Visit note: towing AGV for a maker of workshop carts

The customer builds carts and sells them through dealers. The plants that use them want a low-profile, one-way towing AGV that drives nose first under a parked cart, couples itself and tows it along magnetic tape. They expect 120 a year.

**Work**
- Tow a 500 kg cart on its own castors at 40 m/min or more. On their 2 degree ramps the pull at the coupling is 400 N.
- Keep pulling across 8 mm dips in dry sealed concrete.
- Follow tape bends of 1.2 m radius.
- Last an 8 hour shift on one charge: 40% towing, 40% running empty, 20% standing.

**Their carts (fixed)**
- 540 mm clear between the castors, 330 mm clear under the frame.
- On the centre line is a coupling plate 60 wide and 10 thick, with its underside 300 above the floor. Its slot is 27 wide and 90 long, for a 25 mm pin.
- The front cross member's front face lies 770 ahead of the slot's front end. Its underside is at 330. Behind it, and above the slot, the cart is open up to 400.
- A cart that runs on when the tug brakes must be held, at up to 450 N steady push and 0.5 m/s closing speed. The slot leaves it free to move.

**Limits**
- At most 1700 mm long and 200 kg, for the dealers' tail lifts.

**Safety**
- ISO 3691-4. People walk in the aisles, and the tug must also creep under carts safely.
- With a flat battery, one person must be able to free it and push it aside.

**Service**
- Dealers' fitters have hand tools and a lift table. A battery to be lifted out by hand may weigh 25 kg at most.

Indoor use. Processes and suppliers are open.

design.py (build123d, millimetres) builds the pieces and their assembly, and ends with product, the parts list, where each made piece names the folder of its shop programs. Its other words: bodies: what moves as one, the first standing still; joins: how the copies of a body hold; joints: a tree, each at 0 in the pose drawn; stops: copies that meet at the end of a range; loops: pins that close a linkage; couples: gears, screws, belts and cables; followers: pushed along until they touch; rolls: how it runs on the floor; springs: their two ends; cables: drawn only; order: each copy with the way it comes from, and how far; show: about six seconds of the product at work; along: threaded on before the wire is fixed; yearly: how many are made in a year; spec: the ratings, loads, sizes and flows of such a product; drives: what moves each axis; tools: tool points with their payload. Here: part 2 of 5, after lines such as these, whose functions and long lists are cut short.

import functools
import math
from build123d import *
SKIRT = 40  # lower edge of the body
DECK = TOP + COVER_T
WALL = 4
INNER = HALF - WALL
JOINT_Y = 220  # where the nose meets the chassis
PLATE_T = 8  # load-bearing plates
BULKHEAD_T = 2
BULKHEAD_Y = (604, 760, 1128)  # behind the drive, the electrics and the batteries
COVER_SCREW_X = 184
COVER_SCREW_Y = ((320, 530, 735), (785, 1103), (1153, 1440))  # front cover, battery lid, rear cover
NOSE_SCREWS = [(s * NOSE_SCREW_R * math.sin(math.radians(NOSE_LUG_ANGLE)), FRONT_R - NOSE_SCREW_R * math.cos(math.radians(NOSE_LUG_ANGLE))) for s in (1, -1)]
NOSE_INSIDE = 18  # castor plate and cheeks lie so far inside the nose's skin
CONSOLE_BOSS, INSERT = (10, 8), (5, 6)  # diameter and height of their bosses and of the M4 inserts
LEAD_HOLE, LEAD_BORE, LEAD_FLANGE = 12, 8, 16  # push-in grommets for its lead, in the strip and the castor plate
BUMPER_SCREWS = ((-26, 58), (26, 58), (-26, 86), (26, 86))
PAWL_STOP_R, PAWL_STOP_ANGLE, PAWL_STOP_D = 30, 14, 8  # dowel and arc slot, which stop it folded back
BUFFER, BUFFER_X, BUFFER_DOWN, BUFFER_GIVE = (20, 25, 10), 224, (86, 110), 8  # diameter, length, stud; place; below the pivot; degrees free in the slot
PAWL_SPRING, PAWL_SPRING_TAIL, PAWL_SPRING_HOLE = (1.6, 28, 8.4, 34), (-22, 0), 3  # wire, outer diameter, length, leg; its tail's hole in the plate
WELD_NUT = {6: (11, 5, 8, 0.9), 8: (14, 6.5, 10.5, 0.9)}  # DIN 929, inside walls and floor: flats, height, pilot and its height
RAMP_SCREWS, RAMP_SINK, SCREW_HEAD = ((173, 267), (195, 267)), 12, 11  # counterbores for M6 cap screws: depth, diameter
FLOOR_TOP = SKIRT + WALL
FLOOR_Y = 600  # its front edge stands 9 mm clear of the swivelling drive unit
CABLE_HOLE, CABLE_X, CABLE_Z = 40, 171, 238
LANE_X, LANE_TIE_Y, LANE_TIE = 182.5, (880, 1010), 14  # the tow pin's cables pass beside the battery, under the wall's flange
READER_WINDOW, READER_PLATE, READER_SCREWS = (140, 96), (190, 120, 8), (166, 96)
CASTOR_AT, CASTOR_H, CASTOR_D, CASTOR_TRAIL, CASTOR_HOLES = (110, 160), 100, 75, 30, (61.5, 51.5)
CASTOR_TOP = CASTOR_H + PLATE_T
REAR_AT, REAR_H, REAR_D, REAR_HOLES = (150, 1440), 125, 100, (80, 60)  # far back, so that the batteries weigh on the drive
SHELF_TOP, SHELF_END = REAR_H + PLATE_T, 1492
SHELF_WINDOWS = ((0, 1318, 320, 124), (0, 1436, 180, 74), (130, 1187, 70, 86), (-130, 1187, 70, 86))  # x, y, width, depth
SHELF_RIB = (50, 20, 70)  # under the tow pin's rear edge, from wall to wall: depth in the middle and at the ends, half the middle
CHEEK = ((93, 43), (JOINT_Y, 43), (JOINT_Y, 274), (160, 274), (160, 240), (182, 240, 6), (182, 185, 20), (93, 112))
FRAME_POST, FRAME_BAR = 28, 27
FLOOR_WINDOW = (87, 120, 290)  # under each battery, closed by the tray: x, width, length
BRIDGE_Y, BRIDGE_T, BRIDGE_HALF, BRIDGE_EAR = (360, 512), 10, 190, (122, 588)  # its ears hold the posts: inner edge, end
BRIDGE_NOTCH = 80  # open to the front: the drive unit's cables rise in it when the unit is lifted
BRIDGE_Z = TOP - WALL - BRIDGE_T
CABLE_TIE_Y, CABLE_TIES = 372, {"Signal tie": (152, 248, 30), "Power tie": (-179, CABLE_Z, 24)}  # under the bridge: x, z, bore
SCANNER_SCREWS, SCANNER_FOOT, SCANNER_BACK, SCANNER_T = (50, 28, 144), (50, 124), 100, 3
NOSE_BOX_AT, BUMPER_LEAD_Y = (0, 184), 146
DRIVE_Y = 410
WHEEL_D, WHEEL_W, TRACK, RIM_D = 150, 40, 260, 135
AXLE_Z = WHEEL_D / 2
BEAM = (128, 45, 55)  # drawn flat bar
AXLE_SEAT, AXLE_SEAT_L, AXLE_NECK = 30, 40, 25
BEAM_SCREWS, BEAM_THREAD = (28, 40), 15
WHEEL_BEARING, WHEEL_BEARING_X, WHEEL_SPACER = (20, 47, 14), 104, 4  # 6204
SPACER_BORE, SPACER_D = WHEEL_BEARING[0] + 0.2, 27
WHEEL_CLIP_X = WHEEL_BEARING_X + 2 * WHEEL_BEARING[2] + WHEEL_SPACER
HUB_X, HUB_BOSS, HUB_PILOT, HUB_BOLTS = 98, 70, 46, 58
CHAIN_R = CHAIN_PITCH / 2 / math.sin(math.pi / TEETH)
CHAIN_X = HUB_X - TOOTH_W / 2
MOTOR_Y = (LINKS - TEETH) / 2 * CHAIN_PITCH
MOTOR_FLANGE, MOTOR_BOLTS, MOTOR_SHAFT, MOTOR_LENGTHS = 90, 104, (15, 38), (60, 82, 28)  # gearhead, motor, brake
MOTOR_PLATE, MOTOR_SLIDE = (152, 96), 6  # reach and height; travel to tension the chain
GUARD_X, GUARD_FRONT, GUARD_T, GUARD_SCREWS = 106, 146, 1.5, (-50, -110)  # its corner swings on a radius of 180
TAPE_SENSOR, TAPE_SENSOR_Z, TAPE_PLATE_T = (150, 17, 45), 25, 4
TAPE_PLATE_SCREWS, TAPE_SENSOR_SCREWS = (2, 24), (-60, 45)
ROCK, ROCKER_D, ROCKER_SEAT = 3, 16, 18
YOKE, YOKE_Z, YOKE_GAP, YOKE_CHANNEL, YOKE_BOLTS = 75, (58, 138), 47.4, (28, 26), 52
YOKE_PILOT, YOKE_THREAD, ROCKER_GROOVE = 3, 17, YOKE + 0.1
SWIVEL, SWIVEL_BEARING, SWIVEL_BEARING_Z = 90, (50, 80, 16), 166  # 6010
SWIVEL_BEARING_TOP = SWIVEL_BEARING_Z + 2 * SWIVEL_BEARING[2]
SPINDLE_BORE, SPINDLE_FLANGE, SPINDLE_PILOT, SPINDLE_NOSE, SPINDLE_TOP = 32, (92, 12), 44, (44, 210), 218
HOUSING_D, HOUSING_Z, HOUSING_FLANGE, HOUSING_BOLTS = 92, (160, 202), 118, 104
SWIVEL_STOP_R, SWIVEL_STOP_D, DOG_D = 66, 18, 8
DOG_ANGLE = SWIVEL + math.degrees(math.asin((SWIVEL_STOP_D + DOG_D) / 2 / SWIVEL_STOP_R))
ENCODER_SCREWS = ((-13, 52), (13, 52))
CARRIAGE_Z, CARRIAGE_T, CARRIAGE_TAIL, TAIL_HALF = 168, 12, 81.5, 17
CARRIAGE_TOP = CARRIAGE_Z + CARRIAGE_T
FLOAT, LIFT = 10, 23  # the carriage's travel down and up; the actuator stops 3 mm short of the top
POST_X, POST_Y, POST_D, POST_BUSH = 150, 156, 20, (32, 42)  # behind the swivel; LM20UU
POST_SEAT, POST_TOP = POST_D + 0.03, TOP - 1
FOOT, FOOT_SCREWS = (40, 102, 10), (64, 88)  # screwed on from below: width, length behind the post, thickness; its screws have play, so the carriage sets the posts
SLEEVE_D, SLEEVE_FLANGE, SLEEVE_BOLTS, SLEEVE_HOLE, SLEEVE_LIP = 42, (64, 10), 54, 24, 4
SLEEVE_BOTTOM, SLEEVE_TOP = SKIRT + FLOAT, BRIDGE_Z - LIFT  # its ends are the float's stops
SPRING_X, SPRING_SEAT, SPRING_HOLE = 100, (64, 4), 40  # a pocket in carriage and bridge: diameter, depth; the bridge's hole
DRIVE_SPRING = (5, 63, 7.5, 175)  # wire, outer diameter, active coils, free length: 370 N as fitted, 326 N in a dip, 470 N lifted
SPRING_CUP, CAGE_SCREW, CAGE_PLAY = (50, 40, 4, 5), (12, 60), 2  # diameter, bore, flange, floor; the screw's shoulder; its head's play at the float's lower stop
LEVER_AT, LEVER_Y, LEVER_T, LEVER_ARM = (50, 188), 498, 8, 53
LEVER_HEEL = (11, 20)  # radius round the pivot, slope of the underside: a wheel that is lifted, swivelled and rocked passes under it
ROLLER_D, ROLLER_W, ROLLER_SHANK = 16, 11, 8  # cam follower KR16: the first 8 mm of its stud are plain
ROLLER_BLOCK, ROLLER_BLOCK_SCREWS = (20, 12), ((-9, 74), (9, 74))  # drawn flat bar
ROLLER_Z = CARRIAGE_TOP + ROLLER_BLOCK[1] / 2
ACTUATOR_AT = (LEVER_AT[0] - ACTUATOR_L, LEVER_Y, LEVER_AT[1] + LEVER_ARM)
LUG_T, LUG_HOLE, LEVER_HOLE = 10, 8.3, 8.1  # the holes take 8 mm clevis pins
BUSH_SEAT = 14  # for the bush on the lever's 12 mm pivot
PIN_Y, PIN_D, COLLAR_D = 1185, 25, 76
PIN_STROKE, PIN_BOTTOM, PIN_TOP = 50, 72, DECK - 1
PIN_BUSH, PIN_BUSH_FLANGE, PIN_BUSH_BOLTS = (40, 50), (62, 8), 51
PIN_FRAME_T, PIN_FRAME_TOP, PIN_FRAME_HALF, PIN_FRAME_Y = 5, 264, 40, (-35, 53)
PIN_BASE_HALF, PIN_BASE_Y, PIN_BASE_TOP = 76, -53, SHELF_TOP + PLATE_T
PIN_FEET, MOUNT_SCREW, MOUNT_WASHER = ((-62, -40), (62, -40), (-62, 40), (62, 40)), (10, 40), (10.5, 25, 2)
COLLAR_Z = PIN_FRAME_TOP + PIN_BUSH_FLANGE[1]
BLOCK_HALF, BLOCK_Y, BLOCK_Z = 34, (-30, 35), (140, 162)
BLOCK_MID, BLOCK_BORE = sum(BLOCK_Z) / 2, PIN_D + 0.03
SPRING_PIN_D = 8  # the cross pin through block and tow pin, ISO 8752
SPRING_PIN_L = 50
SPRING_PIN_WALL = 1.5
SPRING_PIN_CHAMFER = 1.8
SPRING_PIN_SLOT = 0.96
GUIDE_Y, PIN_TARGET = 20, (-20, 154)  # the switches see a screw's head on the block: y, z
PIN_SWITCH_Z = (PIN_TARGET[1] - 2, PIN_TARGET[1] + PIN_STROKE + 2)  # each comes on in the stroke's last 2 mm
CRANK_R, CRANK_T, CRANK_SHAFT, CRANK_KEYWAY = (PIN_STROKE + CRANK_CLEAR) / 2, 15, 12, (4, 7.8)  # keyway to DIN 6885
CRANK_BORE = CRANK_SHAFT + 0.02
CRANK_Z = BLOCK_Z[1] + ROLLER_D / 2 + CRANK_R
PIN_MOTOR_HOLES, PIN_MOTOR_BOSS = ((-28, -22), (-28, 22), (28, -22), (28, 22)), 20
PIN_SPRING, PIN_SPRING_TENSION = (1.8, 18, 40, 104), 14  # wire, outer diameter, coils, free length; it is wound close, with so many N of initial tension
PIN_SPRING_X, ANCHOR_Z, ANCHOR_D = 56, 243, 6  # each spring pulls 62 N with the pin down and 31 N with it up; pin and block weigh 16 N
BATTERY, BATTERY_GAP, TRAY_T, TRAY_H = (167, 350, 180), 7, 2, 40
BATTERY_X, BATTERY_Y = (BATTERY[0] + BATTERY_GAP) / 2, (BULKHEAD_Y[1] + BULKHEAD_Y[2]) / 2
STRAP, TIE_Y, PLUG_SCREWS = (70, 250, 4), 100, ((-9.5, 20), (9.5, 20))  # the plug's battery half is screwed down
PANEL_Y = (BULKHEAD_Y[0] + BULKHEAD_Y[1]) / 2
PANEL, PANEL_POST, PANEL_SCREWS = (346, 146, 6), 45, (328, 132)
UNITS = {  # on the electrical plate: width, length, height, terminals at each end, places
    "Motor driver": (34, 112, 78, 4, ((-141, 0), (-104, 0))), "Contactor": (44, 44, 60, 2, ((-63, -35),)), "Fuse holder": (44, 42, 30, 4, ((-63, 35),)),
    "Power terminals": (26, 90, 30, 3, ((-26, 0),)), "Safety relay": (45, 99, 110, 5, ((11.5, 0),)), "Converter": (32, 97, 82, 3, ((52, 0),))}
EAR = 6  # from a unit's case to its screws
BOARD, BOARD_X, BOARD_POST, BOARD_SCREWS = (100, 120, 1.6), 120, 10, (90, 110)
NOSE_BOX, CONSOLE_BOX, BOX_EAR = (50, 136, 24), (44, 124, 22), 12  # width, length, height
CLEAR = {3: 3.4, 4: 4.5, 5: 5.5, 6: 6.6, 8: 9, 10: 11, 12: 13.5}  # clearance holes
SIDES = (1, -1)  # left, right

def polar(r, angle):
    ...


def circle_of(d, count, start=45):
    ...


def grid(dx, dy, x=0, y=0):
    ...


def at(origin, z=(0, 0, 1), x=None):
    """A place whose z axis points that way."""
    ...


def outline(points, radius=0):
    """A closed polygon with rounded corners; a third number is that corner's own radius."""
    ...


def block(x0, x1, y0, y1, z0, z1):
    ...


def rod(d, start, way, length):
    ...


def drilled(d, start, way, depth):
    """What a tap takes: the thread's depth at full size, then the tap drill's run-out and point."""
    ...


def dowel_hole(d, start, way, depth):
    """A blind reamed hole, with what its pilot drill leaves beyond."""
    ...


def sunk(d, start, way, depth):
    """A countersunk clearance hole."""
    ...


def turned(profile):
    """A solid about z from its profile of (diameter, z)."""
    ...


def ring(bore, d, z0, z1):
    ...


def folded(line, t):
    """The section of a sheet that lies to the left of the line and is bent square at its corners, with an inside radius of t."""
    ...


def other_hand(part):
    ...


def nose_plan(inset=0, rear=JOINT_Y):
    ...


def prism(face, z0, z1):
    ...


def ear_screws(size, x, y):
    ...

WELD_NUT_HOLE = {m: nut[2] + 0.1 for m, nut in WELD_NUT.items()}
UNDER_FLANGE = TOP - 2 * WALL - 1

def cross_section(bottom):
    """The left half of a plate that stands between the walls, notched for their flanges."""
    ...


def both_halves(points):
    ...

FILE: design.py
def make_front_frame():
    with BuildPart() as frame:
        with BuildSketch(Plane.XZ.offset(-JOINT_Y)):
            add(both_halves(cross_section(CASTOR_TOP)[:2] + [(INNER - FRAME_POST, UNDER_FLANGE, 3), (INNER - FRAME_POST, CASTOR_TOP + FRAME_BAR, 20)]))
        extrude(amount=-WALL)
    return frame.part


def flat_plate(face, z0, t, holes):
    """A level plate with holes of (diameter, places)."""
    with BuildPart() as plate:
        with BuildSketch(Plane.XY.offset(z0)):
            add(face)
            for d, places in holes:
                with Locations(*places):
                    Circle(d / 2, mode=Mode.SUBTRACT)
        extrude(amount=t)
    return plate.part


def rectangle(half, y0, y1, radius=0):
    return outline([(-half, y0), (half, y0), (half, y1), (-half, y1)], radius)


TIES = [(0, BATTERY_Y + s * TIE_Y) for s in SIDES]
CASTOR_BOLTS = [p for s in SIDES for p in grid(*CASTOR_HOLES[::-1], s * CASTOR_AT[0], CASTOR_AT[1])]
REAR_BOLTS = [p for s in SIDES for p in grid(*REAR_HOLES[::-1], s * REAR_AT[0], REAR_AT[1])]
SCANNER_BOLTS = [(s * SCANNER_FOOT[0] / 2, SCANNER_FOOT[1]) for s in SIDES]
FOOT_BOLTS = [(s * POST_X, DRIVE_Y + POST_Y + y) for s in SIDES for y in FOOT_SCREWS]
NOSE_UNIT_SCREWS = ear_screws(NOSE_BOX, *NOSE_BOX_AT)


def make_floor():
    w, d = READER_WINDOW
    with BuildSketch() as plan:
        add(rectangle(INNER, FLOOR_Y, BULKHEAD_Y[2] + 10))
        with Locations(*[(s * FLOOR_WINDOW[0], BATTERY_Y) for s in SIDES]):
            RectangleRounded(*FLOOR_WINDOW[1:], 20, mode=Mode.SUBTRACT)
        add(rectangle(w / 2, PANEL_Y - d / 2, PANEL_Y + d / 2, 6), mode=Mode.SUBTRACT)
    with BuildPart() as floor:
        add(flat_plate(plan.sketch, SKIRT, WALL, [(6, TIES), (4, grid(*READER_SCREWS, 0, PANEL_Y)), (WELD_NUT_HOLE[8], FOOT_BOLTS)]))
        add([sunk(5, (x, y, SKIRT), (0, 0, 1), WALL) for x, y in grid(*PANEL_SCREWS, 0, PANEL_Y)], mode=Mode.SUBTRACT)
    return floor.part


def make_castor_plate():
    holes = [(8, CASTOR_BOLTS), (6, [*BUMPER_SCREWS, *SCANNER_BOLTS]), (CLEAR[8], NOSE_SCREWS), (4, NOSE_UNIT_SCREWS), (LEAD_HOLE, [(0, BUMPER_LEAD_Y)])]
    return flat_plate(nose_plan(NOSE_INSIDE, JOINT_Y + WALL), CASTOR_H, PLATE_T, holes)


def make_cheek():
    with BuildPart() as cheek:
        with BuildSketch(Plane.YZ):
            add(outline(CHEEK))
            with Locations(*RAMP_SCREWS):
                Circle(3, mode=Mode.SUBTRACT)
        extrude(amount=PLATE_T / 2, both=True)
    return cheek.part


def make_wheel_shelf():
    with BuildSketch() as plan:
        add(rectangle(INNER, BULKHEAD_Y[2] + BULKHEAD_T / 2, SHELF_END))
        with Locations((0, PIN_Y)):  # the pin and its springs reach through
            RectangleRounded(2 * PIN_SPRING_X + 28, PIN_D + 7, 6, mode=Mode.SUBTRACT)
        for x, y, wide, deep in SHELF_WINDOWS:
            with Locations((x, y)):
                RectangleRounded(wide, deep, 15, mode=Mode.SUBTRACT)
    return flat_plate(plan.sketch, REAR_H, PLATE_T, [(8, REAR_BOLTS + [(x, PIN_Y + y) for x, y in PIN_FEET])])


def make_shelf_rib():
    deep, end, middle = SHELF_RIB
    with BuildPart() as rib:
        with BuildSketch(Plane.XZ):
            add(both_halves([(middle, REAR_H - deep, 40), (INNER, REAR_H - end), (INNER, REAR_H)]))
        extrude(amount=WALL / 2, both=True)
    return rib.part


CABLE_TIE_SCREWS = [(x, CABLE_TIE_Y + 12) for x, _, _ in CABLE_TIES.values()]
POST_PLACES, SPRING_PLACES = [(s * POST_X, POST_Y) for s in SIDES], [(s * SPRING_X, 0) for s in SIDES]  # from the swivel's axis


def bridge_blank():
    (front, rear), (inner, end) = BRIDGE_Y, BRIDGE_EAR
    with BuildSketch() as plan:
        add(both_halves([(BRIDGE_HALF, front, 4), (BRIDGE_HALF, end, 4), (inner, end, 20), (inner, rear, 10)]))
        with Locations((0, front)):
            SlotCenterToCenter(2 * (DRIVE_Y - front), BRIDGE_NOTCH, rotation=90, mode=Mode.SUBTRACT)
        with Locations(*[(s * BRIDGE_HALF, COVER_SCREW_Y[0][1]) for s in SIDES]):  # clear of the cover's screws
            SlotCenterToCenter(2 * (BRIDGE_HALF - COVER_SCREW_X), BRIDGE_T, mode=Mode.SUBTRACT)
    return flat_plate(plan.sketch, BRIDGE_Z, BRIDGE_T, [(SPRING_HOLE, [(x, DRIVE_Y + y) for x, y in SPRING_PLACES])])


def make_drive_bridge():
    with BuildPart() as bridge:
        add(bridge_blank())
        add([rod(SPRING_SEAT[0], (x, DRIVE_Y + y, BRIDGE_Z), (0, 0, 1), SPRING_SEAT[1]) for x, y in SPRING_PLACES], mode=Mode.SUBTRACT)
        add([rod(POST_SEAT, (x, DRIVE_Y + y, BRIDGE_Z), (0, 0, 1), BRIDGE_T) for x, y in POST_PLACES], mode=Mode.SUBTRACT)
        add([rod(4, (x, y, BRIDGE_Z), (0, 0, 1), BRIDGE_T) for x, y in CABLE_TIE_SCREWS], mode=Mode.SUBTRACT)
    return bridge.part


def make_lever_lug():
    x, z = LEVER_AT
    with BuildPart() as lug:
        with BuildSketch(Plane.XZ):
            add(outline([(x + 38, BRIDGE_Z), (x + 38, z + 38, 10), (x - 14, z + 14, 10), (x - 14, z - 14, 10), (x + 6, z - 14, 20), (x + 75, z + 32, 20), (x + 75, BRIDGE_Z)]))
            with Locations(LEVER_AT):
                Circle(5, mode=Mode.SUBTRACT)  # M10 for the pivot
        extrude(amount=LUG_T)
    return lug.part


def make_actuator_lug():
    x, _, z = ACTUATOR_AT
    with BuildPart() as lug:
        with BuildSketch(Plane.XZ):
            add(outline([(x + 12, BRIDGE_Z), (x + 12, z - 12, 10), (x - 10, z - 12, 10), (x - 40, BRIDGE_Z - 4), (x - 40, BRIDGE_Z)]))
            with Locations((x, z)):
                Circle(LUG_HOLE / 2, mode=Mode.SUBTRACT)
        extrude(amount=LEVER_T / 2, both=True)
    return lug.part


def make_scanner_bracket():
    t, (dx, dz, z) = SCANNER_T, SCANNER_SCREWS
    with BuildPart() as bracket:
        with BuildSketch(Plane.YZ):
            add(folded([(SCANNER_BACK, z + dz / 2 + 12), (SCANNER_BACK, CASTOR_TOP), (SCANNER_FOOT[1] + 11, CASTOR_TOP)], t))
        extrude(amount=dx / 2 + 12, both=True)
        with BuildSketch(Plane.XZ.offset(-SCANNER_BACK)):
            with Locations(*grid(dx, dz, 0, z)):  # slots, to level the scanner
                SlotCenterToCenter(4, CLEAR[5], rotation=90)
        extrude(amount=-t, mode=Mode.SUBTRACT)
        add([rod(CLEAR[6], (x, y, CASTOR_TOP), (0, 0, 1), t) for x, y in SCANNER_BOLTS], mode=Mode.SUBTRACT)
    return bracket.part


# ================================================================ drive unit
# Beam, plates and guards are drawn about the middle of the wheels' axis; round pieces of a wheel have z outward along it.
def make_axle_beam():
    long, wide, high = BEAM
    with BuildPart() as beam:
        Box(*BEAM)
        add(at((0, 0, 0), (0, 1, 0)) * turned([(0, -wide / 2), (ROCKER_SEAT + 1, -wide / 2), (ROCKER_SEAT, 0.5 - wide / 2), (ROCKER_SEAT, wide / 2), (0, wide / 2)]), mode=Mode.SUBTRACT)
        for s in SIDES:
            end = at((s * long / 2, 0, 0), (-s, 0, 0))
            add(end * turned([(0, 0), (AXLE_SEAT + 1, 0), (AXLE_SEAT, 0.5), (AXLE_SEAT, AXLE_SEAT_L), (0, AXLE_SEAT_L)]), mode=Mode.SUBTRACT)
            add([drilled(6, (s * long / 2, y, z), (-s, 0, 0), BEAM_THREAD) for y, z in grid(*BEAM_SCREWS)], mode=Mode.SUBTRACT)
    return beam.part


AXLE = [(AXLE_SEAT - 2, BEAM[0] / 2 - AXLE_SEAT_L), (AXLE_SEAT - 0.03, BEAM[0] / 2 - AXLE_SEAT_L + 1), (AXLE_SEAT - 0.03, BEAM[0] / 2), (AXLE_NECK, BEAM[0] / 2),
        (AXLE_NECK, WHEEL_BEARING_X), (WHEEL_BEARING[0], WHEEL_BEARING_X), (WHEEL_BEARING[0], WHEEL_CLIP_X + 4), (WHEEL_BEARING[0] - 2, WHEEL_CLIP_X + 5)]
CLIPS = {"axle": (20, 1.2, 19, 1.3), "rocker": (16, 1, 15.2, 1.1), "hub": (47, 1.75, 49.5, 1.85), "housing": (80, 2.5, 83.5, 2.65), "sleeve": (32, 1.2, 33.7, 1.3)}  # DIN 471, 472: size, thickness, groove, its width


def solid_of(outside, inside=None):
    """A turned piece from its outside and its bore, both listed with z rising."""
    return turned(outside + (inside[::-1] if inside else [(0, outside[-1][1]), (0, outside[0][1])]))


def groove(clip, z):
    d, _, root, width = CLIPS[clip]
    return ring(root, d + 1, z, z + width) if root < d else ring(d - 1, root, z, z + width)


def make_axle():
    with BuildPart() as axle:
        add(solid_of(AXLE))
        add(groove("axle", WHEEL_CLIP_X), mode=Mode.SUBTRACT)
    return axle.part


RIM_X = ((TRACK - WHEEL_W) / 2, (TRACK + WHEEL_W) / 2)
HUB = [(HUB_PILOT - 1, HUB_X - 5), (HUB_PILOT - 0.05, HUB_X - 4.5), (HUB_PILOT - 0.05, HUB_X), (HUB_BOSS, HUB_X), (HUB_BOSS, RIM_X[0]), (RIM_D, RIM_X[0]), (RIM_D, RIM_X[1])]
HUB_SEAT = WHEEL_BEARING[1] - 0.025  # N7: the outer rings turn under the load; a circlip holds them too
HUB_BORE = [(38, HUB_X - 5), (38, WHEEL_BEARING_X), (HUB_SEAT, WHEEL_BEARING_X), (HUB_SEAT, WHEEL_CLIP_X + 5), (WHEEL_BEARING[1] + 2, WHEEL_CLIP_X + 6),
            (RIM_D - 20, WHEEL_CLIP_X + 6), (RIM_D - 14, RIM_X[1])]


def make_wheel_hub():
    with BuildPart() as hub:
        add(solid_of(HUB, HUB_BORE))
        add(groove("hub", WHEEL_CLIP_X), mode=Mode.SUBTRACT)
        add([drilled(6, (x, y, HUB_X), (0, 0, 1), 13) for x, y in circle_of(HUB_BOLTS, 4)], mode=Mode.SUBTRACT)
    return hub.part


def make_tread():
    with BuildPart() as tread:
        add(turned([(RIM_D, RIM_X[0]), (WHEEL_D - 1, RIM_X[0], 3), (WHEEL_D, TRACK / 2), (WHEEL_D - 1, RIM_X[1], 3), (RIM_D, RIM_X[1])]))
    return tread.part


def make_bearing_spacer():
    with BuildPart() as spacer:
        add(ring(SPACER_BORE, SPACER_D, 0, WHEEL_SPACER))
    return spacer.part


def make_motor_plate():
    (reach, high), x = MOTOR_PLATE, BEAM[0] / 2
    with BuildPart() as plate:
        with BuildSketch(Plane.YZ.offset(x)):
            add(outline([(BEAM[1] / 2 + 4, high / 2), (-reach, high / 2), (-reach, -high / 2), (-50, -high / 2, 10), (-30, -32, 10), (BEAM[1] / 2 + 4, -32)], 4))
            Circle(AXLE_NECK / 2 + 0.25, mode=Mode.SUBTRACT)  # it traps the axle's collar in the beam
            with Locations((-MOTOR_Y, 0)):
                SlotCenterToCenter(MOTOR_SLIDE, 36, mode=Mode.SUBTRACT)
                with Locations(*circle_of(MOTOR_BOLTS, 4)):
                    SlotCenterToCenter(MOTOR_SLIDE, CLEAR[8], mode=Mode.SUBTRACT)
        extrude(amount=PLATE_T)
        add([sunk(6, (x + PLATE_T, y, z), (-1, 0, 0), PLATE_T) for y, z in grid(*BEAM_SCREWS)], mode=Mode.SUBTRACT)
        add([drilled(4, (x + PLATE_T / 2, y, high / 2), (0, 0, -1), 9) for y in GUARD_SCREWS], mode=Mode.SUBTRACT)
        add([drilled(4, (x + PLATE_T / 2, -reach, z), (0, 1, 0), 9) for z in TAPE_PLATE_SCREWS], mode=Mode.SUBTRACT)
    return plate.part


def make_chain_guard():
    top, x = MOTOR_PLATE[1] / 2 + GUARD_T, BEAM[0] / 2
    front, rear = -GUARD_FRONT, BEAM[1] / 2 + 4
    with BuildPart() as guard:
        with BuildSketch(Plane.XZ.offset(-rear)):
            add(folded([(GUARD_X, -CHAIN_R - 5), (GUARD_X, top), (x - 2, top)], GUARD_T))
        extrude(amount=rear - front)
        with BuildSketch(Plane.YZ.offset(GUARD_X)):  # clear of the wheel's boss
            add(outline([(rear + 1, HUB_BOSS / 2 + 3), (-HUB_BOSS / 2 - 5, HUB_BOSS / 2 + 3, 20), (-HUB_BOSS / 2 - 5, -top), (rear + 1, -top)]))
        extrude(amount=-GUARD_T, mode=Mode.SUBTRACT)
        add([rod(CLEAR[4], (x + PLATE_T / 2, y, top), (0, 0, -1), GUARD_T) for y in GUARD_SCREWS], mode=Mode.SUBTRACT)
    return guard.part


TAPE_MID = TAPE_SENSOR_Z + TAPE_SENSOR[2] / 2 - AXLE_Z


def make_sensor_plate():
    half, low, x = TAPE_SENSOR[0] / 2, TAPE_MID - 14, (BEAM[0] + PLATE_T) / 2
    with BuildPart() as plate:
        with BuildSketch(Plane.XZ.offset(MOTOR_PLATE[0])):
            add(outline([(-half, low), (half, low), (half, TAPE_PLATE_SCREWS[1] + 8), (half - 25, TAPE_PLATE_SCREWS[1] + 8), (-half, TAPE_MID + 20)], 4))
            with Locations(*[(x, z) for z in TAPE_PLATE_SCREWS]):
                Circle(CLEAR[4] / 2, mode=Mode.SUBTRACT)
            with Locations(*[(x, TAPE_MID) for x in TAPE_SENSOR_SCREWS]):
                Circle(2, mode=Mode.SUBTRACT)
        extrude(amount=TAPE_PLATE_T)
    return plate.part


YOKE_WEB = AXLE_Z + round(BEAM[2] / 2 / math.cos(math.radians(ROCK)) + YOKE / 2 * math.tan(math.radians(ROCK)), 2)  # it stops the beam's rocking


def make_yoke():
    low, top = YOKE_Z
    with BuildPart() as yoke:
        add(block(-YOKE / 2, YOKE / 2, -YOKE / 2, YOKE / 2, low, top))
        add(block(-YOKE, YOKE, -YOKE_GAP / 2, YOKE_GAP / 2, low, YOKE_WEB), mode=Mode.SUBTRACT)
        add(block(-YOKE, YOKE, -YOKE_CHANNEL[0] / 2, YOKE_CHANNEL[0] / 2, top - YOKE_CHANNEL[1], top), mode=Mode.SUBTRACT)  # the cables leave through it
        add(rod(SPINDLE_PILOT, (0, 0, top), (0, 0, -1), YOKE_PILOT), mode=Mode.SUBTRACT)
        add(at((0, YOKE / 2, AXLE_Z), (0, -1, 0)) * turned([(0, 0), (ROCKER_D + 1, 0), (ROCKER_D, 0.5), (ROCKER_D, YOKE), (0, YOKE)]), mode=Mode.SUBTRACT)
        add([drilled(8, (x, y, top), (0, 0, -1), YOKE_THREAD) for x, y in grid(YOKE_BOLTS, YOKE_BOLTS)], mode=Mode.SUBTRACT)
    return yoke.part


ROCKER_PIN = [(22, -4), (22, 0), (ROCKER_D - 0.04, 0), (ROCKER_D - 0.04, YOKE + 3), (ROCKER_D - 2, YOKE + 4)]


def make_rocker_pin():
    with BuildPart() as pin:
        add(solid_of(ROCKER_PIN))
        add(groove("rocker", ROCKER_GROOVE), mode=Mode.SUBTRACT)
    return pin.part


SPINDLE_FLANGE_TOP = YOKE_Z[1] + SPINDLE_FLANGE[1]
DOG_Z = YOKE_Z[1] + SPINDLE_FLANGE[1] / 2
DOG_WAYS = [(*polar(1, -90 + s * DOG_ANGLE), 0) for s in SIDES]
DOG_START, DOG_L = 33, 35
SPINDLE = [(SPINDLE_PILOT - 1, YOKE_Z[1] - 2.5), (SPINDLE_PILOT - 0.05, YOKE_Z[1] - 2), (SPINDLE_PILOT - 0.05, YOKE_Z[1]), (SPINDLE_FLANGE[0], YOKE_Z[1]), (SPINDLE_FLANGE[0], SPINDLE_FLANGE_TOP),
           (56, SPINDLE_FLANGE_TOP), (56, SWIVEL_BEARING_Z), (SWIVEL_BEARING[0], SWIVEL_BEARING_Z), (SWIVEL_BEARING[0], SPINDLE_NOSE[1] - 1), (SWIVEL_BEARING[0] - 2, SPINDLE_NOSE[1]),
           SPINDLE_NOSE, (SPINDLE_NOSE[0], SPINDLE_TOP - 0.5), (SPINDLE_NOSE[0] - 1, SPINDLE_TOP)]
SPINDLE_HOLE = [(SPINDLE_BORE + 4, SPINDLE[0][1]), (SPINDLE_BORE, SPINDLE[0][1] + 2), (SPINDLE_BORE, SPINDLE_TOP - 2), (SPINDLE_BORE + 4, SPINDLE_TOP)]
SPINDLE_RELIEF = (47.6, SWIVEL_BEARING_TOP - 2.5, 3.15)  # behind the locknut's thread M50 x 1.5: diameter, place, width


def make_spindle():
    d, z, wide = SPINDLE_RELIEF
    with BuildPart() as spindle:
        add(solid_of(SPINDLE, SPINDLE_HOLE))
        add(ring(d, 52, z, z + wide), mode=Mode.SUBTRACT)
        add([rod(CLEAR[8], (x, y, YOKE_Z[1]), (0, 0, 1), SPINDLE_FLANGE[1]) for x, y in grid(YOKE_BOLTS, YOKE_BOLTS)], mode=Mode.SUBTRACT)
        add([dowel_hole(DOG_D, Vector(way) * (DOG_START + DOG_L) + (0, 0, DOG_Z), -Vector(way), DOG_L) for way in DOG_WAYS], mode=Mode.SUBTRACT)
    return spindle.part


HOUSING = [(HOUSING_D - 2, HOUSING_Z[0]), (HOUSING_D - 0.05, HOUSING_Z[0] + 1), (HOUSING_D - 0.05, CARRIAGE_TOP), (HOUSING_FLANGE, CARRIAGE_TOP), (HOUSING_FLANGE, CARRIAGE_TOP + 8),
           (HOUSING_D, CARRIAGE_TOP + 8), (HOUSING_D, HOUSING_Z[1] - 1), (HOUSING_D - 2, HOUSING_Z[1])]
HOUSING_BORE = [(SWIVEL_BEARING[1] + 1, HOUSING_Z[0]), (SWIVEL_BEARING[1], HOUSING_Z[0] + 0.5), (SWIVEL_BEARING[1], SWIVEL_BEARING_TOP), (73, SWIVEL_BEARING_TOP), (73, HOUSING_Z[1])]


def make_swivel_housing():
    with BuildPart() as housing:
        add(solid_of(HOUSING, HOUSING_BORE))
        add(groove("housing", SWIVEL_BEARING_Z - CLIPS["housing"][3]), mode=Mode.SUBTRACT)
        add([rod(d, (x, y, CARRIAGE_TOP), (0, 0, 1), 8) for d, places in ((CLEAR[6], circle_of(HOUSING_BOLTS, 4)), (4, ENCODER_SCREWS)) for x, y in places], mode=Mode.SUBTRACT)
    return housing.part


SLEEVE_SCREWS = [(u + x, v + y) for u, v in POST_PLACES for x, y in circle_of(SLEEVE_BOLTS, 4)]
CARRIAGE_SEATS = [(HOUSING_D, (0, 0))] + [(SLEEVE_D, place) for place in POST_PLACES]


def make_carriage():
    arm = SLEEVE_FLANGE[0] / 2 - 1  # half the width of the arms that reach back to the posts
    plan = both_halves([(30, -80, 20), (SPRING_X + 40, -34, 30), (POST_X, 50, 60), (POST_X + arm, POST_Y - arm, 40), (POST_X + arm, POST_Y + arm, 16), (POST_X - arm, POST_Y + arm, 16),
                        (POST_X - arm - 5, 62, 20), (TAIL_HALF, 62, 5), (TAIL_HALF, CARRIAGE_TAIL, 3)])
    holes = [(5, ROLLER_BLOCK_SCREWS), (6, circle_of(HOUSING_BOLTS, 4)), (CLEAR[5], SLEEVE_SCREWS), (10, [(0, -SWIVEL_STOP_R), *SPRING_PLACES])]
    with BuildPart() as carriage:
        add(flat_plate(plan, CARRIAGE_Z, CARRIAGE_T, holes))
        for d, (x, y) in CARRIAGE_SEATS:
            add(Pos(x, y) * turned([(0, CARRIAGE_Z), (d, CARRIAGE_Z), (d, CARRIAGE_TOP - 0.5), (d + 1, CARRIAGE_TOP), (0, CARRIAGE_TOP)]), mode=Mode.SUBTRACT)
        add([rod(SPRING_SEAT[0], (x, y, CARRIAGE_TOP), (0, 0, -1), SPRING_SEAT[1]) for x, y in SPRING_PLACES], mode=Mode.SUBTRACT)
    return carriage.part


def make_roller_block():
    wide, high = ROLLER_BLOCK
    with BuildPart() as part:
        add(flat_plate(rectangle(TAIL_HALF, CARRIAGE_TAIL - wide, CARRIAGE_TAIL), CARRIAGE_TOP, high, [(CLEAR[5], ROLLER_BLOCK_SCREWS)]))
        add(rod(6, (0, CARRIAGE_TAIL, ROLLER_Z), (0, -1, 0), wide), mode=Mode.SUBTRACT)  # M6 for the roller's stud
    return part.part


SLEEVE_Z = CARRIAGE_Z - SLEEVE_FLANGE[1]
POST_BUSH_Z = (SLEEVE_BOTTOM + SLEEVE_LIP, SLEEVE_TOP - SLEEVE_LIP - POST_BUSH[1])
SLEEVE_GROOVES = (POST_BUSH_Z[0] - CLIPS["sleeve"][3], POST_BUSH_Z[1] + POST_BUSH[1])
SLEEVE = [(SLEEVE_D - 2, SLEEVE_BOTTOM), (SLEEVE_D, SLEEVE_BOTTOM + 1), (SLEEVE_D, SLEEVE_Z), (SLEEVE_FLANGE[0], SLEEVE_Z), (SLEEVE_FLANGE[0], CARRIAGE_Z),
          (SLEEVE_D - 0.05, CARRIAGE_Z), (SLEEVE_D - 0.05, SLEEVE_TOP - 1), (SLEEVE_D - 2, SLEEVE_TOP)]
SLEEVE_BORE = [(POST_BUSH[0] + 1, SLEEVE_BOTTOM), (POST_BUSH[0], SLEEVE_BOTTOM + 0.5), (POST_BUSH[0], POST_BUSH_Z[0] + POST_BUSH[1]), (SLEEVE_HOLE, POST_BUSH_Z[0] + POST_BUSH[1]),
               (SLEEVE_HOLE, POST_BUSH_Z[1]), (POST_BUSH[0], POST_BUSH_Z[1]), (POST_BUSH[0], SLEEVE_TOP - 0.5), (POST_BUSH[0] + 1, SLEEVE_TOP)]


def make_guide_sleeve():
    with BuildPart() as sleeve:
        add(solid_of(SLEEVE, SLEEVE_BORE))
        add([groove("sleeve", z) for z in SLEEVE_GROOVES], mode=Mode.SUBTRACT)
        add([rod(5, (x, y, SLEEVE_Z), (0, 0, 1), SLEEVE_FLANGE[1]) for x, y in circle_of(SLEEVE_BOLTS, 4)], mode=Mode.SUBTRACT)
    return sleeve.part


FOOT_Z, POST_GROOVE = SKIRT - FOOT[2], BRIDGE_Z + BRIDGE_T  # the post hangs on a circlip on the bridge
POST = [(POST_D - 2, FOOT_Z), (POST_D, FOOT_Z + 1), (POST_D, POST_TOP - 0.2), (POST_D - 0.4, POST_TOP)]  # ground shaft, 20 h6


def make_guide_post():
    with BuildPart() as post:
        add(solid_of(POST))
        add(groove("axle", POST_GROOVE), mode=Mode.SUBTRACT)
    return post.part


def make_post_foot():
    # about the post's axis, with its underside at z = 0
    wide, long, t = FOOT
    plan = outline([(-wide / 2, -wide / 2, 16), (wide / 2, -wide / 2, 16), (wide / 2, long), (-wide / 2, long)], 6)
    with BuildPart() as foot:
        add(flat_plate(plan, 0, t, [(POST_SEAT, [(0, 0)]), (CLEAR[10], [(0, y) for y in FOOT_SCREWS])]))
        add(rod(5, (0, 0, t / 2), (0, -1, 0), wide), mode=Mode.SUBTRACT)  # a set screw takes up the post's play
    return foot.part


def coil(spring, length):
    with BuildPart() as tube:
        add(ring(spring[1] - 2 * spring[0], spring[1], 0, length))
    return tube.part


PIN_SPRING_Z = PIN_BOTTOM - WALL - PIN_SPRING[0] / 2 - 0.7  # the lower hook lies round the neck of the spring bar
DRIVE_SPRING_Z, CUP_TOP = CARRIAGE_TOP - SPRING_SEAT[1], BRIDGE_Z + SPRING_SEAT[1]
DRIVE_SPRING_L, PIN_SPRING_L = CUP_TOP - SPRING_CUP[2] - DRIVE_SPRING_Z, ANCHOR_Z + (ANCHOR_D + PIN_SPRING[0]) / 2 - PIN_SPRING_Z
CUP_FLOOR = DRIVE_SPRING_Z + CAGE_SCREW[1] - FLOAT - CAGE_PLAY
CUP_BOTTOM = CUP_FLOOR - SPRING_CUP[3]
CUP = [(SPRING_CUP[0] - 4, CUP_BOTTOM), (SPRING_CUP[0], CUP_BOTTOM + 2), (SPRING_CUP[0], CUP_TOP - SPRING_CUP[2]), (DRIVE_SPRING[1], CUP_TOP - SPRING_CUP[2]),
       (DRIVE_SPRING[1], CUP_TOP - 1), (DRIVE_SPRING[1] - 2, CUP_TOP)]
CUP_BORE = [(CAGE_SCREW[0] + 2, CUP_BOTTOM), (CAGE_SCREW[0] + 2, CUP_FLOOR), (SPRING_CUP[1], CUP_FLOOR), (SPRING_CUP[1], CUP_TOP)]


def make_drive_spring():
    return coil(DRIVE_SPRING, DRIVE_SPRING_L)


def make_spring_cup():
    with BuildPart() as cup:
        add(solid_of(CUP, CUP_BORE))
    return cup.part


def make_lift_lever():
    toe, x = ROLLER_Z - ROLLER_D / 2 - LEVER_AT[1], -LEVER_AT[0]
    heel, slope = LEVER_HEEL[0], math.radians(LEVER_HEEL[1])
    underside = lambda u: (u, u * math.tan(slope) - heel / math.cos(slope))
    with BuildPart() as lever:
        with BuildSketch(Plane.XZ):
            add(outline([(x - 10, toe, 2), (x - 10, toe - 9, 4), (*underside(x + 20), 20), (*underside(heel), heel), (heel, LEVER_ARM + 11, 10), (-11, LEVER_ARM + 11, 10), (-16, 6, 10), (x + 13, toe, 5)]))
            Circle(BUSH_SEAT / 2, mode=Mode.SUBTRACT)
            with Locations((0, LEVER_ARM)):
                Circle(LEVER_HOLE / 2, mode=Mode.SUBTRACT)
        extrude(amount=LEVER_T / 2, both=True)
    return lever.part


# ================================================================ tow pin, drawn about the pin's axis
PIN_LEG = PIN_FRAME_HALF + PIN_FRAME_T
TOW_PIN = [(PIN_D - 2, PIN_BOTTOM), (PIN_D, PIN_BOTTOM + 1), (PIN_D, PIN_TOP - 2), (PIN_D - 4, PIN_TOP)]  # ground shaft, 25 g6
PIN_THREAD = 16


def make_tow_pin():
    with BuildPart() as pin:
        add(solid_of(TOW_PIN))
        add(drilled(8, (0, 0, PIN_BOTTOM), (0, 0, 1), PIN_THREAD), mode=Mode.SUBTRACT)
        add(rod(SPRING_PIN_D, (0, -PIN_D, BLOCK_MID), (0, 1, 0), 2 * PIN_D), mode=Mode.SUBTRACT)
    return pin.part


WIPER = (33, 5)
COLLAR = [(COLLAR_D, COLLAR_Z), (COLLAR_D, DECK - 1), (COLLAR_D - 2, DECK)]
COLLAR_BORE = [(PIN_D + 1, COLLAR_Z), (PIN_D + 1, DECK - WIPER[1]), (WIPER[0], DECK - WIPER[1]), (WIPER[0], DECK - 0.5), (WIPER[0] + 1, DECK)]

def make_pin_collar():
    with BuildPart() as collar:
        add(solid_of(COLLAR, COLLAR_BORE))
        add([sunk(5, (x, y, DECK), (0, 0, -1), DECK - COLLAR_Z) for x, y in circle_of(PIN_BUSH_BOLTS, 4)], mode=Mode.SUBTRACT)
    return collar.part


def make_pin_base():
    with BuildSketch() as plan:
        add(rectangle(PIN_BASE_HALF, PIN_BASE_Y, PIN_FRAME_Y[1], 4))
        add(rectangle(PIN_FRAME_HALF, BLOCK_Y[0] - 2, BLOCK_Y[1] + 2, 2), mode=Mode.SUBTRACT)
        RectangleRounded(2 * PIN_SPRING_X + 20, 22, 4, mode=Mode.SUBTRACT)
    return flat_plate(plan.sketch, SHELF_TOP, PLATE_T, [(CLEAR[10], PIN_FEET)])


def make_pin_cheek():
    (y0, y1), top = PIN_FRAME_Y, PIN_FRAME_TOP - PLATE_T
    slot_end = BLOCK_MID + PIN_STROKE + 8  # the guide screw stays clear of it while the damper gives
    with BuildPart() as cheek:
        with BuildSketch(Plane.YZ):
            add(outline([(y0, PIN_BASE_TOP), (y1, PIN_BASE_TOP), (y1, top), (y0, top)]))
            with Locations((GUIDE_Y, (SHELF_TOP + slot_end) / 2)):
                SlotOverall(slot_end - SHELF_TOP, 8.6, rotation=90, mode=Mode.SUBTRACT)
            with Locations((0, ANCHOR_Z)):
                Circle(2.5, mode=Mode.SUBTRACT)
            with Locations(*[(PIN_TARGET[0], z) for z in PIN_SWITCH_Z]):
                Circle(4, mode=Mode.SUBTRACT)  # M8 x 1
        extrude(amount=PIN_FRAME_T / 2, both=True)
    return cheek.part


def make_pin_top_plate():
    return flat_plate(rectangle(PIN_LEG, *PIN_FRAME_Y), PIN_FRAME_TOP - PLATE_T, PLATE_T, [(PIN_BUSH[0] + 0.3, [(0, 0)]), (5, circle_of(PIN_BUSH_BOLTS, 4))])


def make_pin_motor_plate():
    y, t = PIN_FRAME_Y[1], PIN_FRAME_T
    with BuildPart() as plate:
        with BuildSketch(Plane.XZ.offset(-y)):
            add(rectangle(PIN_LEG + 5, CRANK_Z - 35, CRANK_Z + 45, 4))
            with Locations((0, CRANK_Z)):
                Circle(PIN_MOTOR_BOSS / 2 + 0.5, mode=Mode.SUBTRACT)
        extrude(amount=-t)
        add([sunk(5, (x, y, CRANK_Z + z), (0, 1, 0), t) for x, z in PIN_MOTOR_HOLES], mode=Mode.SUBTRACT)
    return plate.part


def make_pin_block():
    with BuildPart() as part:
        add(block(-BLOCK_HALF, BLOCK_HALF, *BLOCK_Y, *BLOCK_Z))
        add(turned([(0, BLOCK_Z[0]), (BLOCK_BORE, BLOCK_Z[0]), (BLOCK_BORE, BLOCK_Z[1] - 0.5), (PIN_D + 1, BLOCK_Z[1]), (0, BLOCK_Z[1])]), mode=Mode.SUBTRACT)
        add(rod(SPRING_PIN_D, (0, BLOCK_Y[0], BLOCK_MID), (0, 1, 0), BLOCK_Y[1] - BLOCK_Y[0]), mode=Mode.SUBTRACT)
        add([drilled(6, (s * BLOCK_HALF, GUIDE_Y, BLOCK_MID), (-s, 0, 0), 13) for s in SIDES] + [drilled(5, (BLOCK_HALF, *PIN_TARGET), (-1, 0, 0), 10)], mode=Mode.SUBTRACT)
    return part.part


def make_spring_bar():
    with BuildSketch() as plan:
        add(both_halves([(14, -11, 20), (PIN_SPRING_X + 9, -5, 2), (PIN_SPRING_X + 9, 5, 2), (14, 11, 20)]))
        with Locations(*grid(2 * PIN_SPRING_X, 2 * 7)):  # necks for the springs' hooks
            SlotOverall(8, 4, rotation=90, mode=Mode.SUBTRACT)
    return flat_plate(plan.sketch, PIN_BOTTOM - WALL, WALL, [(CLEAR[8], [(0, 0)])])


def make_pin_spring():
    wire, outer = PIN_SPRING[:2]
    r = (outer - wire) / 2
    with BuildPart() as spring:
        add(ring(outer - 2 * wire, outer, r + wire, PIN_SPRING_L - r - wire))
        with BuildSketch(Plane.XZ):  # the hooks, up to the middle of their wire
            with Locations((0, r), (0, PIN_SPRING_L - r)):
                Circle(r)
                Circle(r - wire / 2, mode=Mode.SUBTRACT)
        extrude(amount=wire / 2, both=True)
    return spring.part


CRANK_HUB, CRANK_END = 13, 10  # radii round the shaft and round the roller's stud, which passes between the cheeks


def crank_blank():
    # z along the motor's shaft, the throw along x
    flank = math.degrees(math.acos((CRANK_HUB - CRANK_END) / CRANK_R))
    (hub_x, hub_y), (end_x, end_y) = polar(CRANK_HUB, flank), polar(CRANK_END, flank)
    with BuildPart(mode=Mode.PRIVATE) as blank:
        with BuildSketch():
            with BuildLine():
                hub = ThreePointArc((hub_x, hub_y), (-CRANK_HUB, 0), (hub_x, -hub_y))
                end = ThreePointArc((CRANK_R + end_x, -end_y), (CRANK_R + CRANK_END, 0), (CRANK_R + end_x, end_y))
                Line(hub @ 1, end @ 0)
                Line(end @ 1, hub @ 0)
            make_face()
            Circle(CRANK_BORE / 2, mode=Mode.SUBTRACT)
            with Locations((CRANK_R, 0)):
                Circle(3, mode=Mode.SUBTRACT)
        extrude(amount=CRANK_T)
        add(rod(5, (0, 0, CRANK_T / 2), (-1, 0, 0), CRANK_HUB + 1), mode=Mode.SUBTRACT)  # the set screw keeps it on the shaft
    return blank.part


def make_crank():
    with BuildPart() as crank:
        add(crank_blank())
        with BuildSketch():
            Rectangle(*CRANK_KEYWAY[::-1], align=(Align.MIN, Align.CENTER))
        extrude(amount=CRANK_T, mode=Mode.SUBTRACT)
    return crank.part


# ================================================================ battery tray and electrical plate
def make_battery_tray():
    long, half = BATTERY[1] / 2 + 2 * TRAY_T - 1, BATTERY_X + BATTERY[0] / 2 + 2 * TRAY_T - 1  # its ends stand between the bulkheads
    with BuildPart() as tray:
        with BuildSketch(Plane.YZ):
            add(folded([(-long, FLOOR_TOP + TRAY_H), (-long, FLOOR_TOP), (long, FLOOR_TOP), (long, FLOOR_TOP + TRAY_H)], TRAY_T))
        extrude(amount=half - 3 * TRAY_T, both=True)
        with BuildSketch(Plane.XZ):
            add(folded([(-half, FLOOR_TOP + TRAY_H), (-half, FLOOR_TOP), (half, FLOOR_TOP), (half, FLOOR_TOP + TRAY_H)], TRAY_T))
        extrude(amount=long - 3 * TRAY_T, both=True)
        add([rod(10, (0, s * TIE_Y, FLOOR_TOP), (0, 0, 1), TRAY_T) for s in SIDES], mode=Mode.SUBTRACT)
    return tray.part


def make_battery_strap():
    wide, long, t = STRAP
    with BuildPart() as strap:
        with BuildSketch(Plane.XZ):
            add(folded([(-wide / 2, 22), (-wide / 2, 0), (wide / 2, 0), (wide / 2, 22)], t))
        extrude(amount=long / 2, both=True)
        add([rod(CLEAR[6], (0, s * TIE_Y, 0), (0, 0, 1), t) for s in SIDES] + [rod(3, (x, y, 0), (0, 0, 1), t) for x, y in PLUG_SCREWS], mode=Mode.SUBTRACT)
    return strap.part


UNIT_SCREWS = [(x, y + s * (long / 2 + EAR)) for _, long, _, _, places in UNITS.values() for x, y in places for s in SIDES]
READER = (70, 100, 18, 1)
READER_EARS = [(s * (READER[1] / 2 + EAR), 0) for s in SIDES]


def make_electrical_plate():
    holes = [(CLEAR[5], grid(*PANEL_SCREWS)), (4, UNIT_SCREWS), (3, grid(*BOARD_SCREWS, BOARD_X))]
    return flat_plate(rectangle(PANEL[0] / 2, -PANEL[1] / 2, PANEL[1] / 2, 4), 0, PANEL[2], holes)


def make_reader_plate():
    wide, deep, t = READER_PLATE
    return flat_plate(rectangle(wide / 2, -deep / 2, deep / 2, 6), 0, t, [(CLEAR[4], grid(*READER_SCREWS)), (4, READER_EARS)])


def make_control_board():
    return flat_plate(rectangle(BOARD[0] / 2, -BOARD[1] / 2, BOARD[1] / 2), 0, BOARD[2], [(3.2, grid(*BOARD_SCREWS))])


# ================================================================ bought parts, modelled to their outside sizes
def hexagon(flats, z0, z1):
    with BuildPart(mode=Mode.PRIVATE) as part:
        with BuildSketch(Plane.XY.offset(z0)):
            RegularPolygon(flats / 2, 6, major_radius=False)
        extrude(amount=z1 - z0)
    return part.part


def rounded_box(wide, deep, z0, z1, radius, x=0, y=0):
    return prism(rectangle(wide / 2, -deep / 2, deep / 2, radius).face().moved(Pos(x, y)), z0, z1)


def one(*solids, less=()):
    """One bought part from the solids that make it up."""
    with BuildPart() as part:
        add(list(solids))
        if less:
            add(list(less), mode=Mode.SUBTRACT)
    return part.part


FLATS = {4: 7, 5: 8, 6: 10, 8: 13}
KEY = {3: 2.5, 4: 3, 5: 4, 6: 5, 8: 6}


@functools.cache
def make_screw(name):
    standard, size = name.split()
    d, long = map(int, size[1:].split("x"))
    shank = [(0, -long), (d - 0.8, -long), (d, 0.4 - long)]
    if standard == "ISO4762":
        head = {3: 5.5, 4: 7, 5: 8.5, 6: 10, 8: 13}[d]
        return one(turned(shank + [(d, 0), (head, 0), (head, 0.9 * d), (0.9 * head, d), (0, d)]), less=[hexagon(KEY[d], 0.45 * d, d)])
    if standard == "ISO10642":
        return one(turned(shank + [(d, -0.62 * d), (2.24 * d, 0), (0, 0)]), less=[hexagon({4: 2.5, 5: 3, 6: 4}[d], -0.44 * d, 0)])
    if standard == "ISO7380":
        return one(turned(shank + [(d, 0), (1.9 * d, 0), (1.9 * d, 0.1 * d), (1.5 * d, 0.4 * d), (0.8 * d, 0.55 * d), (0, 0.55 * d)]), less=[hexagon({3: 2, 4: 2.5, 5: 3}[d], 0.2 * d, d)])
    if standard == "ISO4017":
        return one(turned(shank + [(d, 0), (0, 0)]), hexagon(FLATS[d], 0, 0.66 * d))
    return one(turned(shank + [(d, 0), (0, 0)]), less=[hexagon(d / 2, -0.5 * d, 0)] if standard == "ISO4026" else [])


SHOULDER = {6: (5, 9.5, 10, 4.5), 8: (6, 11, 13, 5.5), 10: (8, 13, 16, 7), 12: (10, 16, 18, 8), 16: (12, 18, 24, 5)}  # ISO 7379, the last with a low head: thread, its length, head, its height


def make_shoulder_screw(d, long):
    m, thread, head, high = SHOULDER[d]
    return one(turned([(0, -thread), (m - 1, -thread), (m, 0.5 - thread), (m, 0), (d - 0.03, 0), (d - 0.03, long), (head, long), (head, long + high - 0.5), (head - 1, long + high), (0, long + high)]),
               less=[hexagon(d / 2, long + min(0.4 * high, high - 3), long + high)])


def make_nut(d, flats, high):
    return one(hexagon(flats, 0, high), less=[rod(d, (0, 0, 0), (0, 0, 1), high)])


def make_lock_nut():
    return one(hexagon(18, 0, 10.8), turned([(12, 10.8), (16.9, 10.8), (14.4, 14.4), (12, 14.4)]), less=[rod(12, (0, 0, 0), (0, 0, 1), 14.4)])


def make_weld_nut(m):
    flats, high, pilot, long = WELD_NUT[m]
    return one(hexagon(flats, 0, high), rod(pilot, (0, 0, 0), (0, 0, -1), long), less=[rod(m, (0, 0, -long), (0, 0, 1), high + long)])


def make_cross_pin():
    with BuildPart() as pin:
        with Locations((0, 0, -SPRING_PIN_L / 2)):
            Cylinder(SPRING_PIN_D / 2, SPRING_PIN_L)
            chamfer(pin.edges().filter_by(GeomType.CIRCLE), SPRING_PIN_CHAMFER, 0.5 * SPRING_PIN_WALL)
            Cylinder(SPRING_PIN_D / 2 - SPRING_PIN_WALL, SPRING_PIN_L, mode=Mode.SUBTRACT)
        with Locations((0, -SPRING_PIN_D / 2, -SPRING_PIN_L / 2)):
            Box(SPRING_PIN_SLOT, SPRING_PIN_D, SPRING_PIN_L, mode=Mode.SUBTRACT)
    return pin.part


def make_buffer():
    d, long, stud = BUFFER
    return one(solid_of([(6, -stud), (6, 0), (d, 0), (d, long, 2)]))


def make_lane_tie():
    """A stick-on base on the left wall, with its tie drawn round the cables."""
    loop = at((LANE_X, 0, CABLE_Z), (0, 1, 0))
    return one(loop * ring(LANE_TIE, LANE_TIE + 3, -3, 3), block(INNER - 4, INNER, -10, 10, CABLE_Z - 10, CABLE_Z + 10), block(LANE_X, INNER, -3, 3, CABLE_Z - 4, CABLE_Z + 4),
               less=[loop * rod(LANE_TIE, (0, 0, -6), (0, 0, 1), 12)])


def make_left_pawl_spring():
    # about the pawl's pivot, x from the plate's face; its leg presses the dowel up, and so the pawl onto its buffers
    wire, outer, long, leg = PAWL_SPRING
    near, far, lag = 0.3 + wire / 2, 0.3 + long - wire / 2, math.degrees(math.asin((PAWL_STOP_D + wire) / 2 / PAWL_STOP_R))
    way, r = Vector(0, *polar(1, PAWL_STOP_ANGLE - lag)), outer / 2 - wire
    tail = Vector(0, *PAWL_SPRING_TAIL)
    return one(at((0.3, 0, 0), (1, 0, 0)) * ring(2 * r, outer, 0, long), rod(wire, way * (r + 0.3) + (far, 0, 0), way, leg - r),
               rod(0.95 * wire, tail.normalized() * (r + 0.3) + (near, 0, 0), tail, tail.length - r), rod(wire, tail + (near + wire / 2, 0, 0), (-1, 0, 0), 8))


def make_right_pawl_spring():
    return other_hand(make_left_pawl_spring())


def make_cable_tie(x, z, bore):
    """A screw-on base under the bridge, with its tie drawn round the cables."""
    loop = at((x, CABLE_TIE_Y, z), (0, 1, 0))
    return one(loop * ring(bore, bore + 3, -3, 3), block(x - 6, x + 6, CABLE_TIE_Y - 5, CABLE_TIE_Y + 18, BRIDGE_Z - 4, BRIDGE_Z), block(x - 4, x + 4, CABLE_TIE_Y - 3, CABLE_TIE_Y + 3, z, BRIDGE_Z),
               less=[loop * rod(bore, (0, 0, -6), (0, 0, 1), 12), rod(CLEAR[4], (x, CABLE_TIE_Y + 12, BRIDGE_Z), (0, 0, -1), 4)])


def make_insert():
    return one(ring(4, INSERT[0], -INSERT[1], 0))


def make_wing_nut():
    return one(turned([(6, 0), (12, 0), (10, 7.8), (6, 7.8)]), *[Rot(90, 0, 0) * prism(outline([(s * 4, 3), (s * 15, 9), (s * 15, 15.6), (s * 10, 15.6), (s * 4, 7)]).face(), -1.2, 1.2) for s in SIDES])


def make_ring(bore, d, high):
    return one(ring(bore, d, 0, high))


def make_flanged_bush(bore, d, long, flange):
    return one(turned([(bore, -1), (flange, -1), (flange, 0), (d, 0), (d, long - 1), (bore, long - 1)]))


def make_dowel(d, long):
    return one(solid_of([(0.8 * d, 0), (d, 0.1 * d), (d, long - 0.1 * d), (0.8 * d, long)]))


def make_circlip(clip):
    d, t, root, _ = CLIPS[clip]
    wide = 0.07 * d + 1.1
    sign = 1 if root < d else -1
    with BuildPart() as part:
        with BuildSketch():
            Circle(root / 2 + max(sign, 0) * wide)
            Circle(root / 2 + min(sign, 0) * wide, mode=Mode.SUBTRACT)
            with Locations(*[(*polar(root / 2 + sign * 0.85 * wide, -90 + s * 20),) for s in SIDES]):  # lugs for the pliers
                Circle(0.7 * wide)
                Circle(0.3 * wide, mode=Mode.SUBTRACT)
            Rectangle(0.12 * d, d, align=(Align.CENTER, Align.MAX), mode=Mode.SUBTRACT)
        extrude(amount=t)
    return part.part


def make_inner_ring(size):
    bore, d, wide = size
    return make_ring(bore, bore + 0.32 * (d - bore), wide)


def make_outer_ring(size):
    bore, d, wide = size
    seal, race = bore + 0.32 * (d - bore) + 0.1, d - 0.3 * (d - bore)
    return one(turned([(seal, 0.3), (race, 0.3), (race, 0), (d, 0), (d, wide), (race, wide), (race, wide - 0.3), (seal, wide - 0.3)]))


def make_locknut():
    return one(turned([(50, 0), (59, 0), (70, 3), (70, 11), (50, 11)]), less=[Rot(0, 0, a) * block(32.5, 36, -3, 3, 0, 11) for a in range(0, 360, 90)])


def make_panel_standoff():
    return one(hexagon(8, 0, PANEL_POST), less=[rod(5, (0, 0, 0), (0, 0, 1), 12), rod(5, (0, 0, PANEL_POST), (0, 0, -1), 12)])


def make_board_standoff():
    return one(hexagon(5.5, 0, BOARD_POST), rod(3, (0, 0, 0), (0, 0, -1), 6), less=[rod(3, (0, 0, BOARD_POST), (0, 0, -1), 7)])


def make_grommet(hole, bore, t):
    lip = hole + 5
    return one(turned([(bore, -t / 2 - 2), (lip, -t / 2 - 2), (lip, -t / 2), (hole, -t / 2), (hole, t / 2), (lip, t / 2), (lip, t / 2 + 2), (bore, t / 2 + 2)]))


def make_clevis_pin():
    return one(turned([(0, -24), (7, -24), (7.95, -23.5), (7.95, -20.85), (6, -20.85), (6, -20.1), (7.95, -20.1), (7.95, 0), (12, 0), (12, 2.5), (0, 2.5)]))


def make_e_clip():
    return one(ring(6, 12, 0, 0.7), less=[block(-2.6, 2.6, -7, 0, 0, 1)])


def make_cam_follower():
    return one(turned([(0, -16), (5, -16), (6, -15.5), (6, 0), (12, 0), (12, 1), (ROLLER_D, 1), (ROLLER_D, 1 + ROLLER_W), (0, 1 + ROLLER_W)]), less=[hexagon(4, 8, 1 + ROLLER_W)])


# ---------------------------------------------------------------- gearmotor and chain: z along the shaft, from the gearhead's face
MOTOR_KEY, CRANK_KEY = (MOTOR_SHAFT[0], 5, 3, 22, 20), (CRANK_SHAFT, CRANK_KEYWAY[0], 2.5, 14, 10)  # shaft, width, depth in the shaft, place, length
SET_SCREW_Z = 18
SPROCKET_Z = CHAIN_X - BEAM[0] / 2
MOTOR_SOCKET = (-43, -43, -116)
MOTOR_OUTLET = (-MOTOR_Y, -43, -110)  # of the angled plug: the cable leaves straight into the yoke's channel
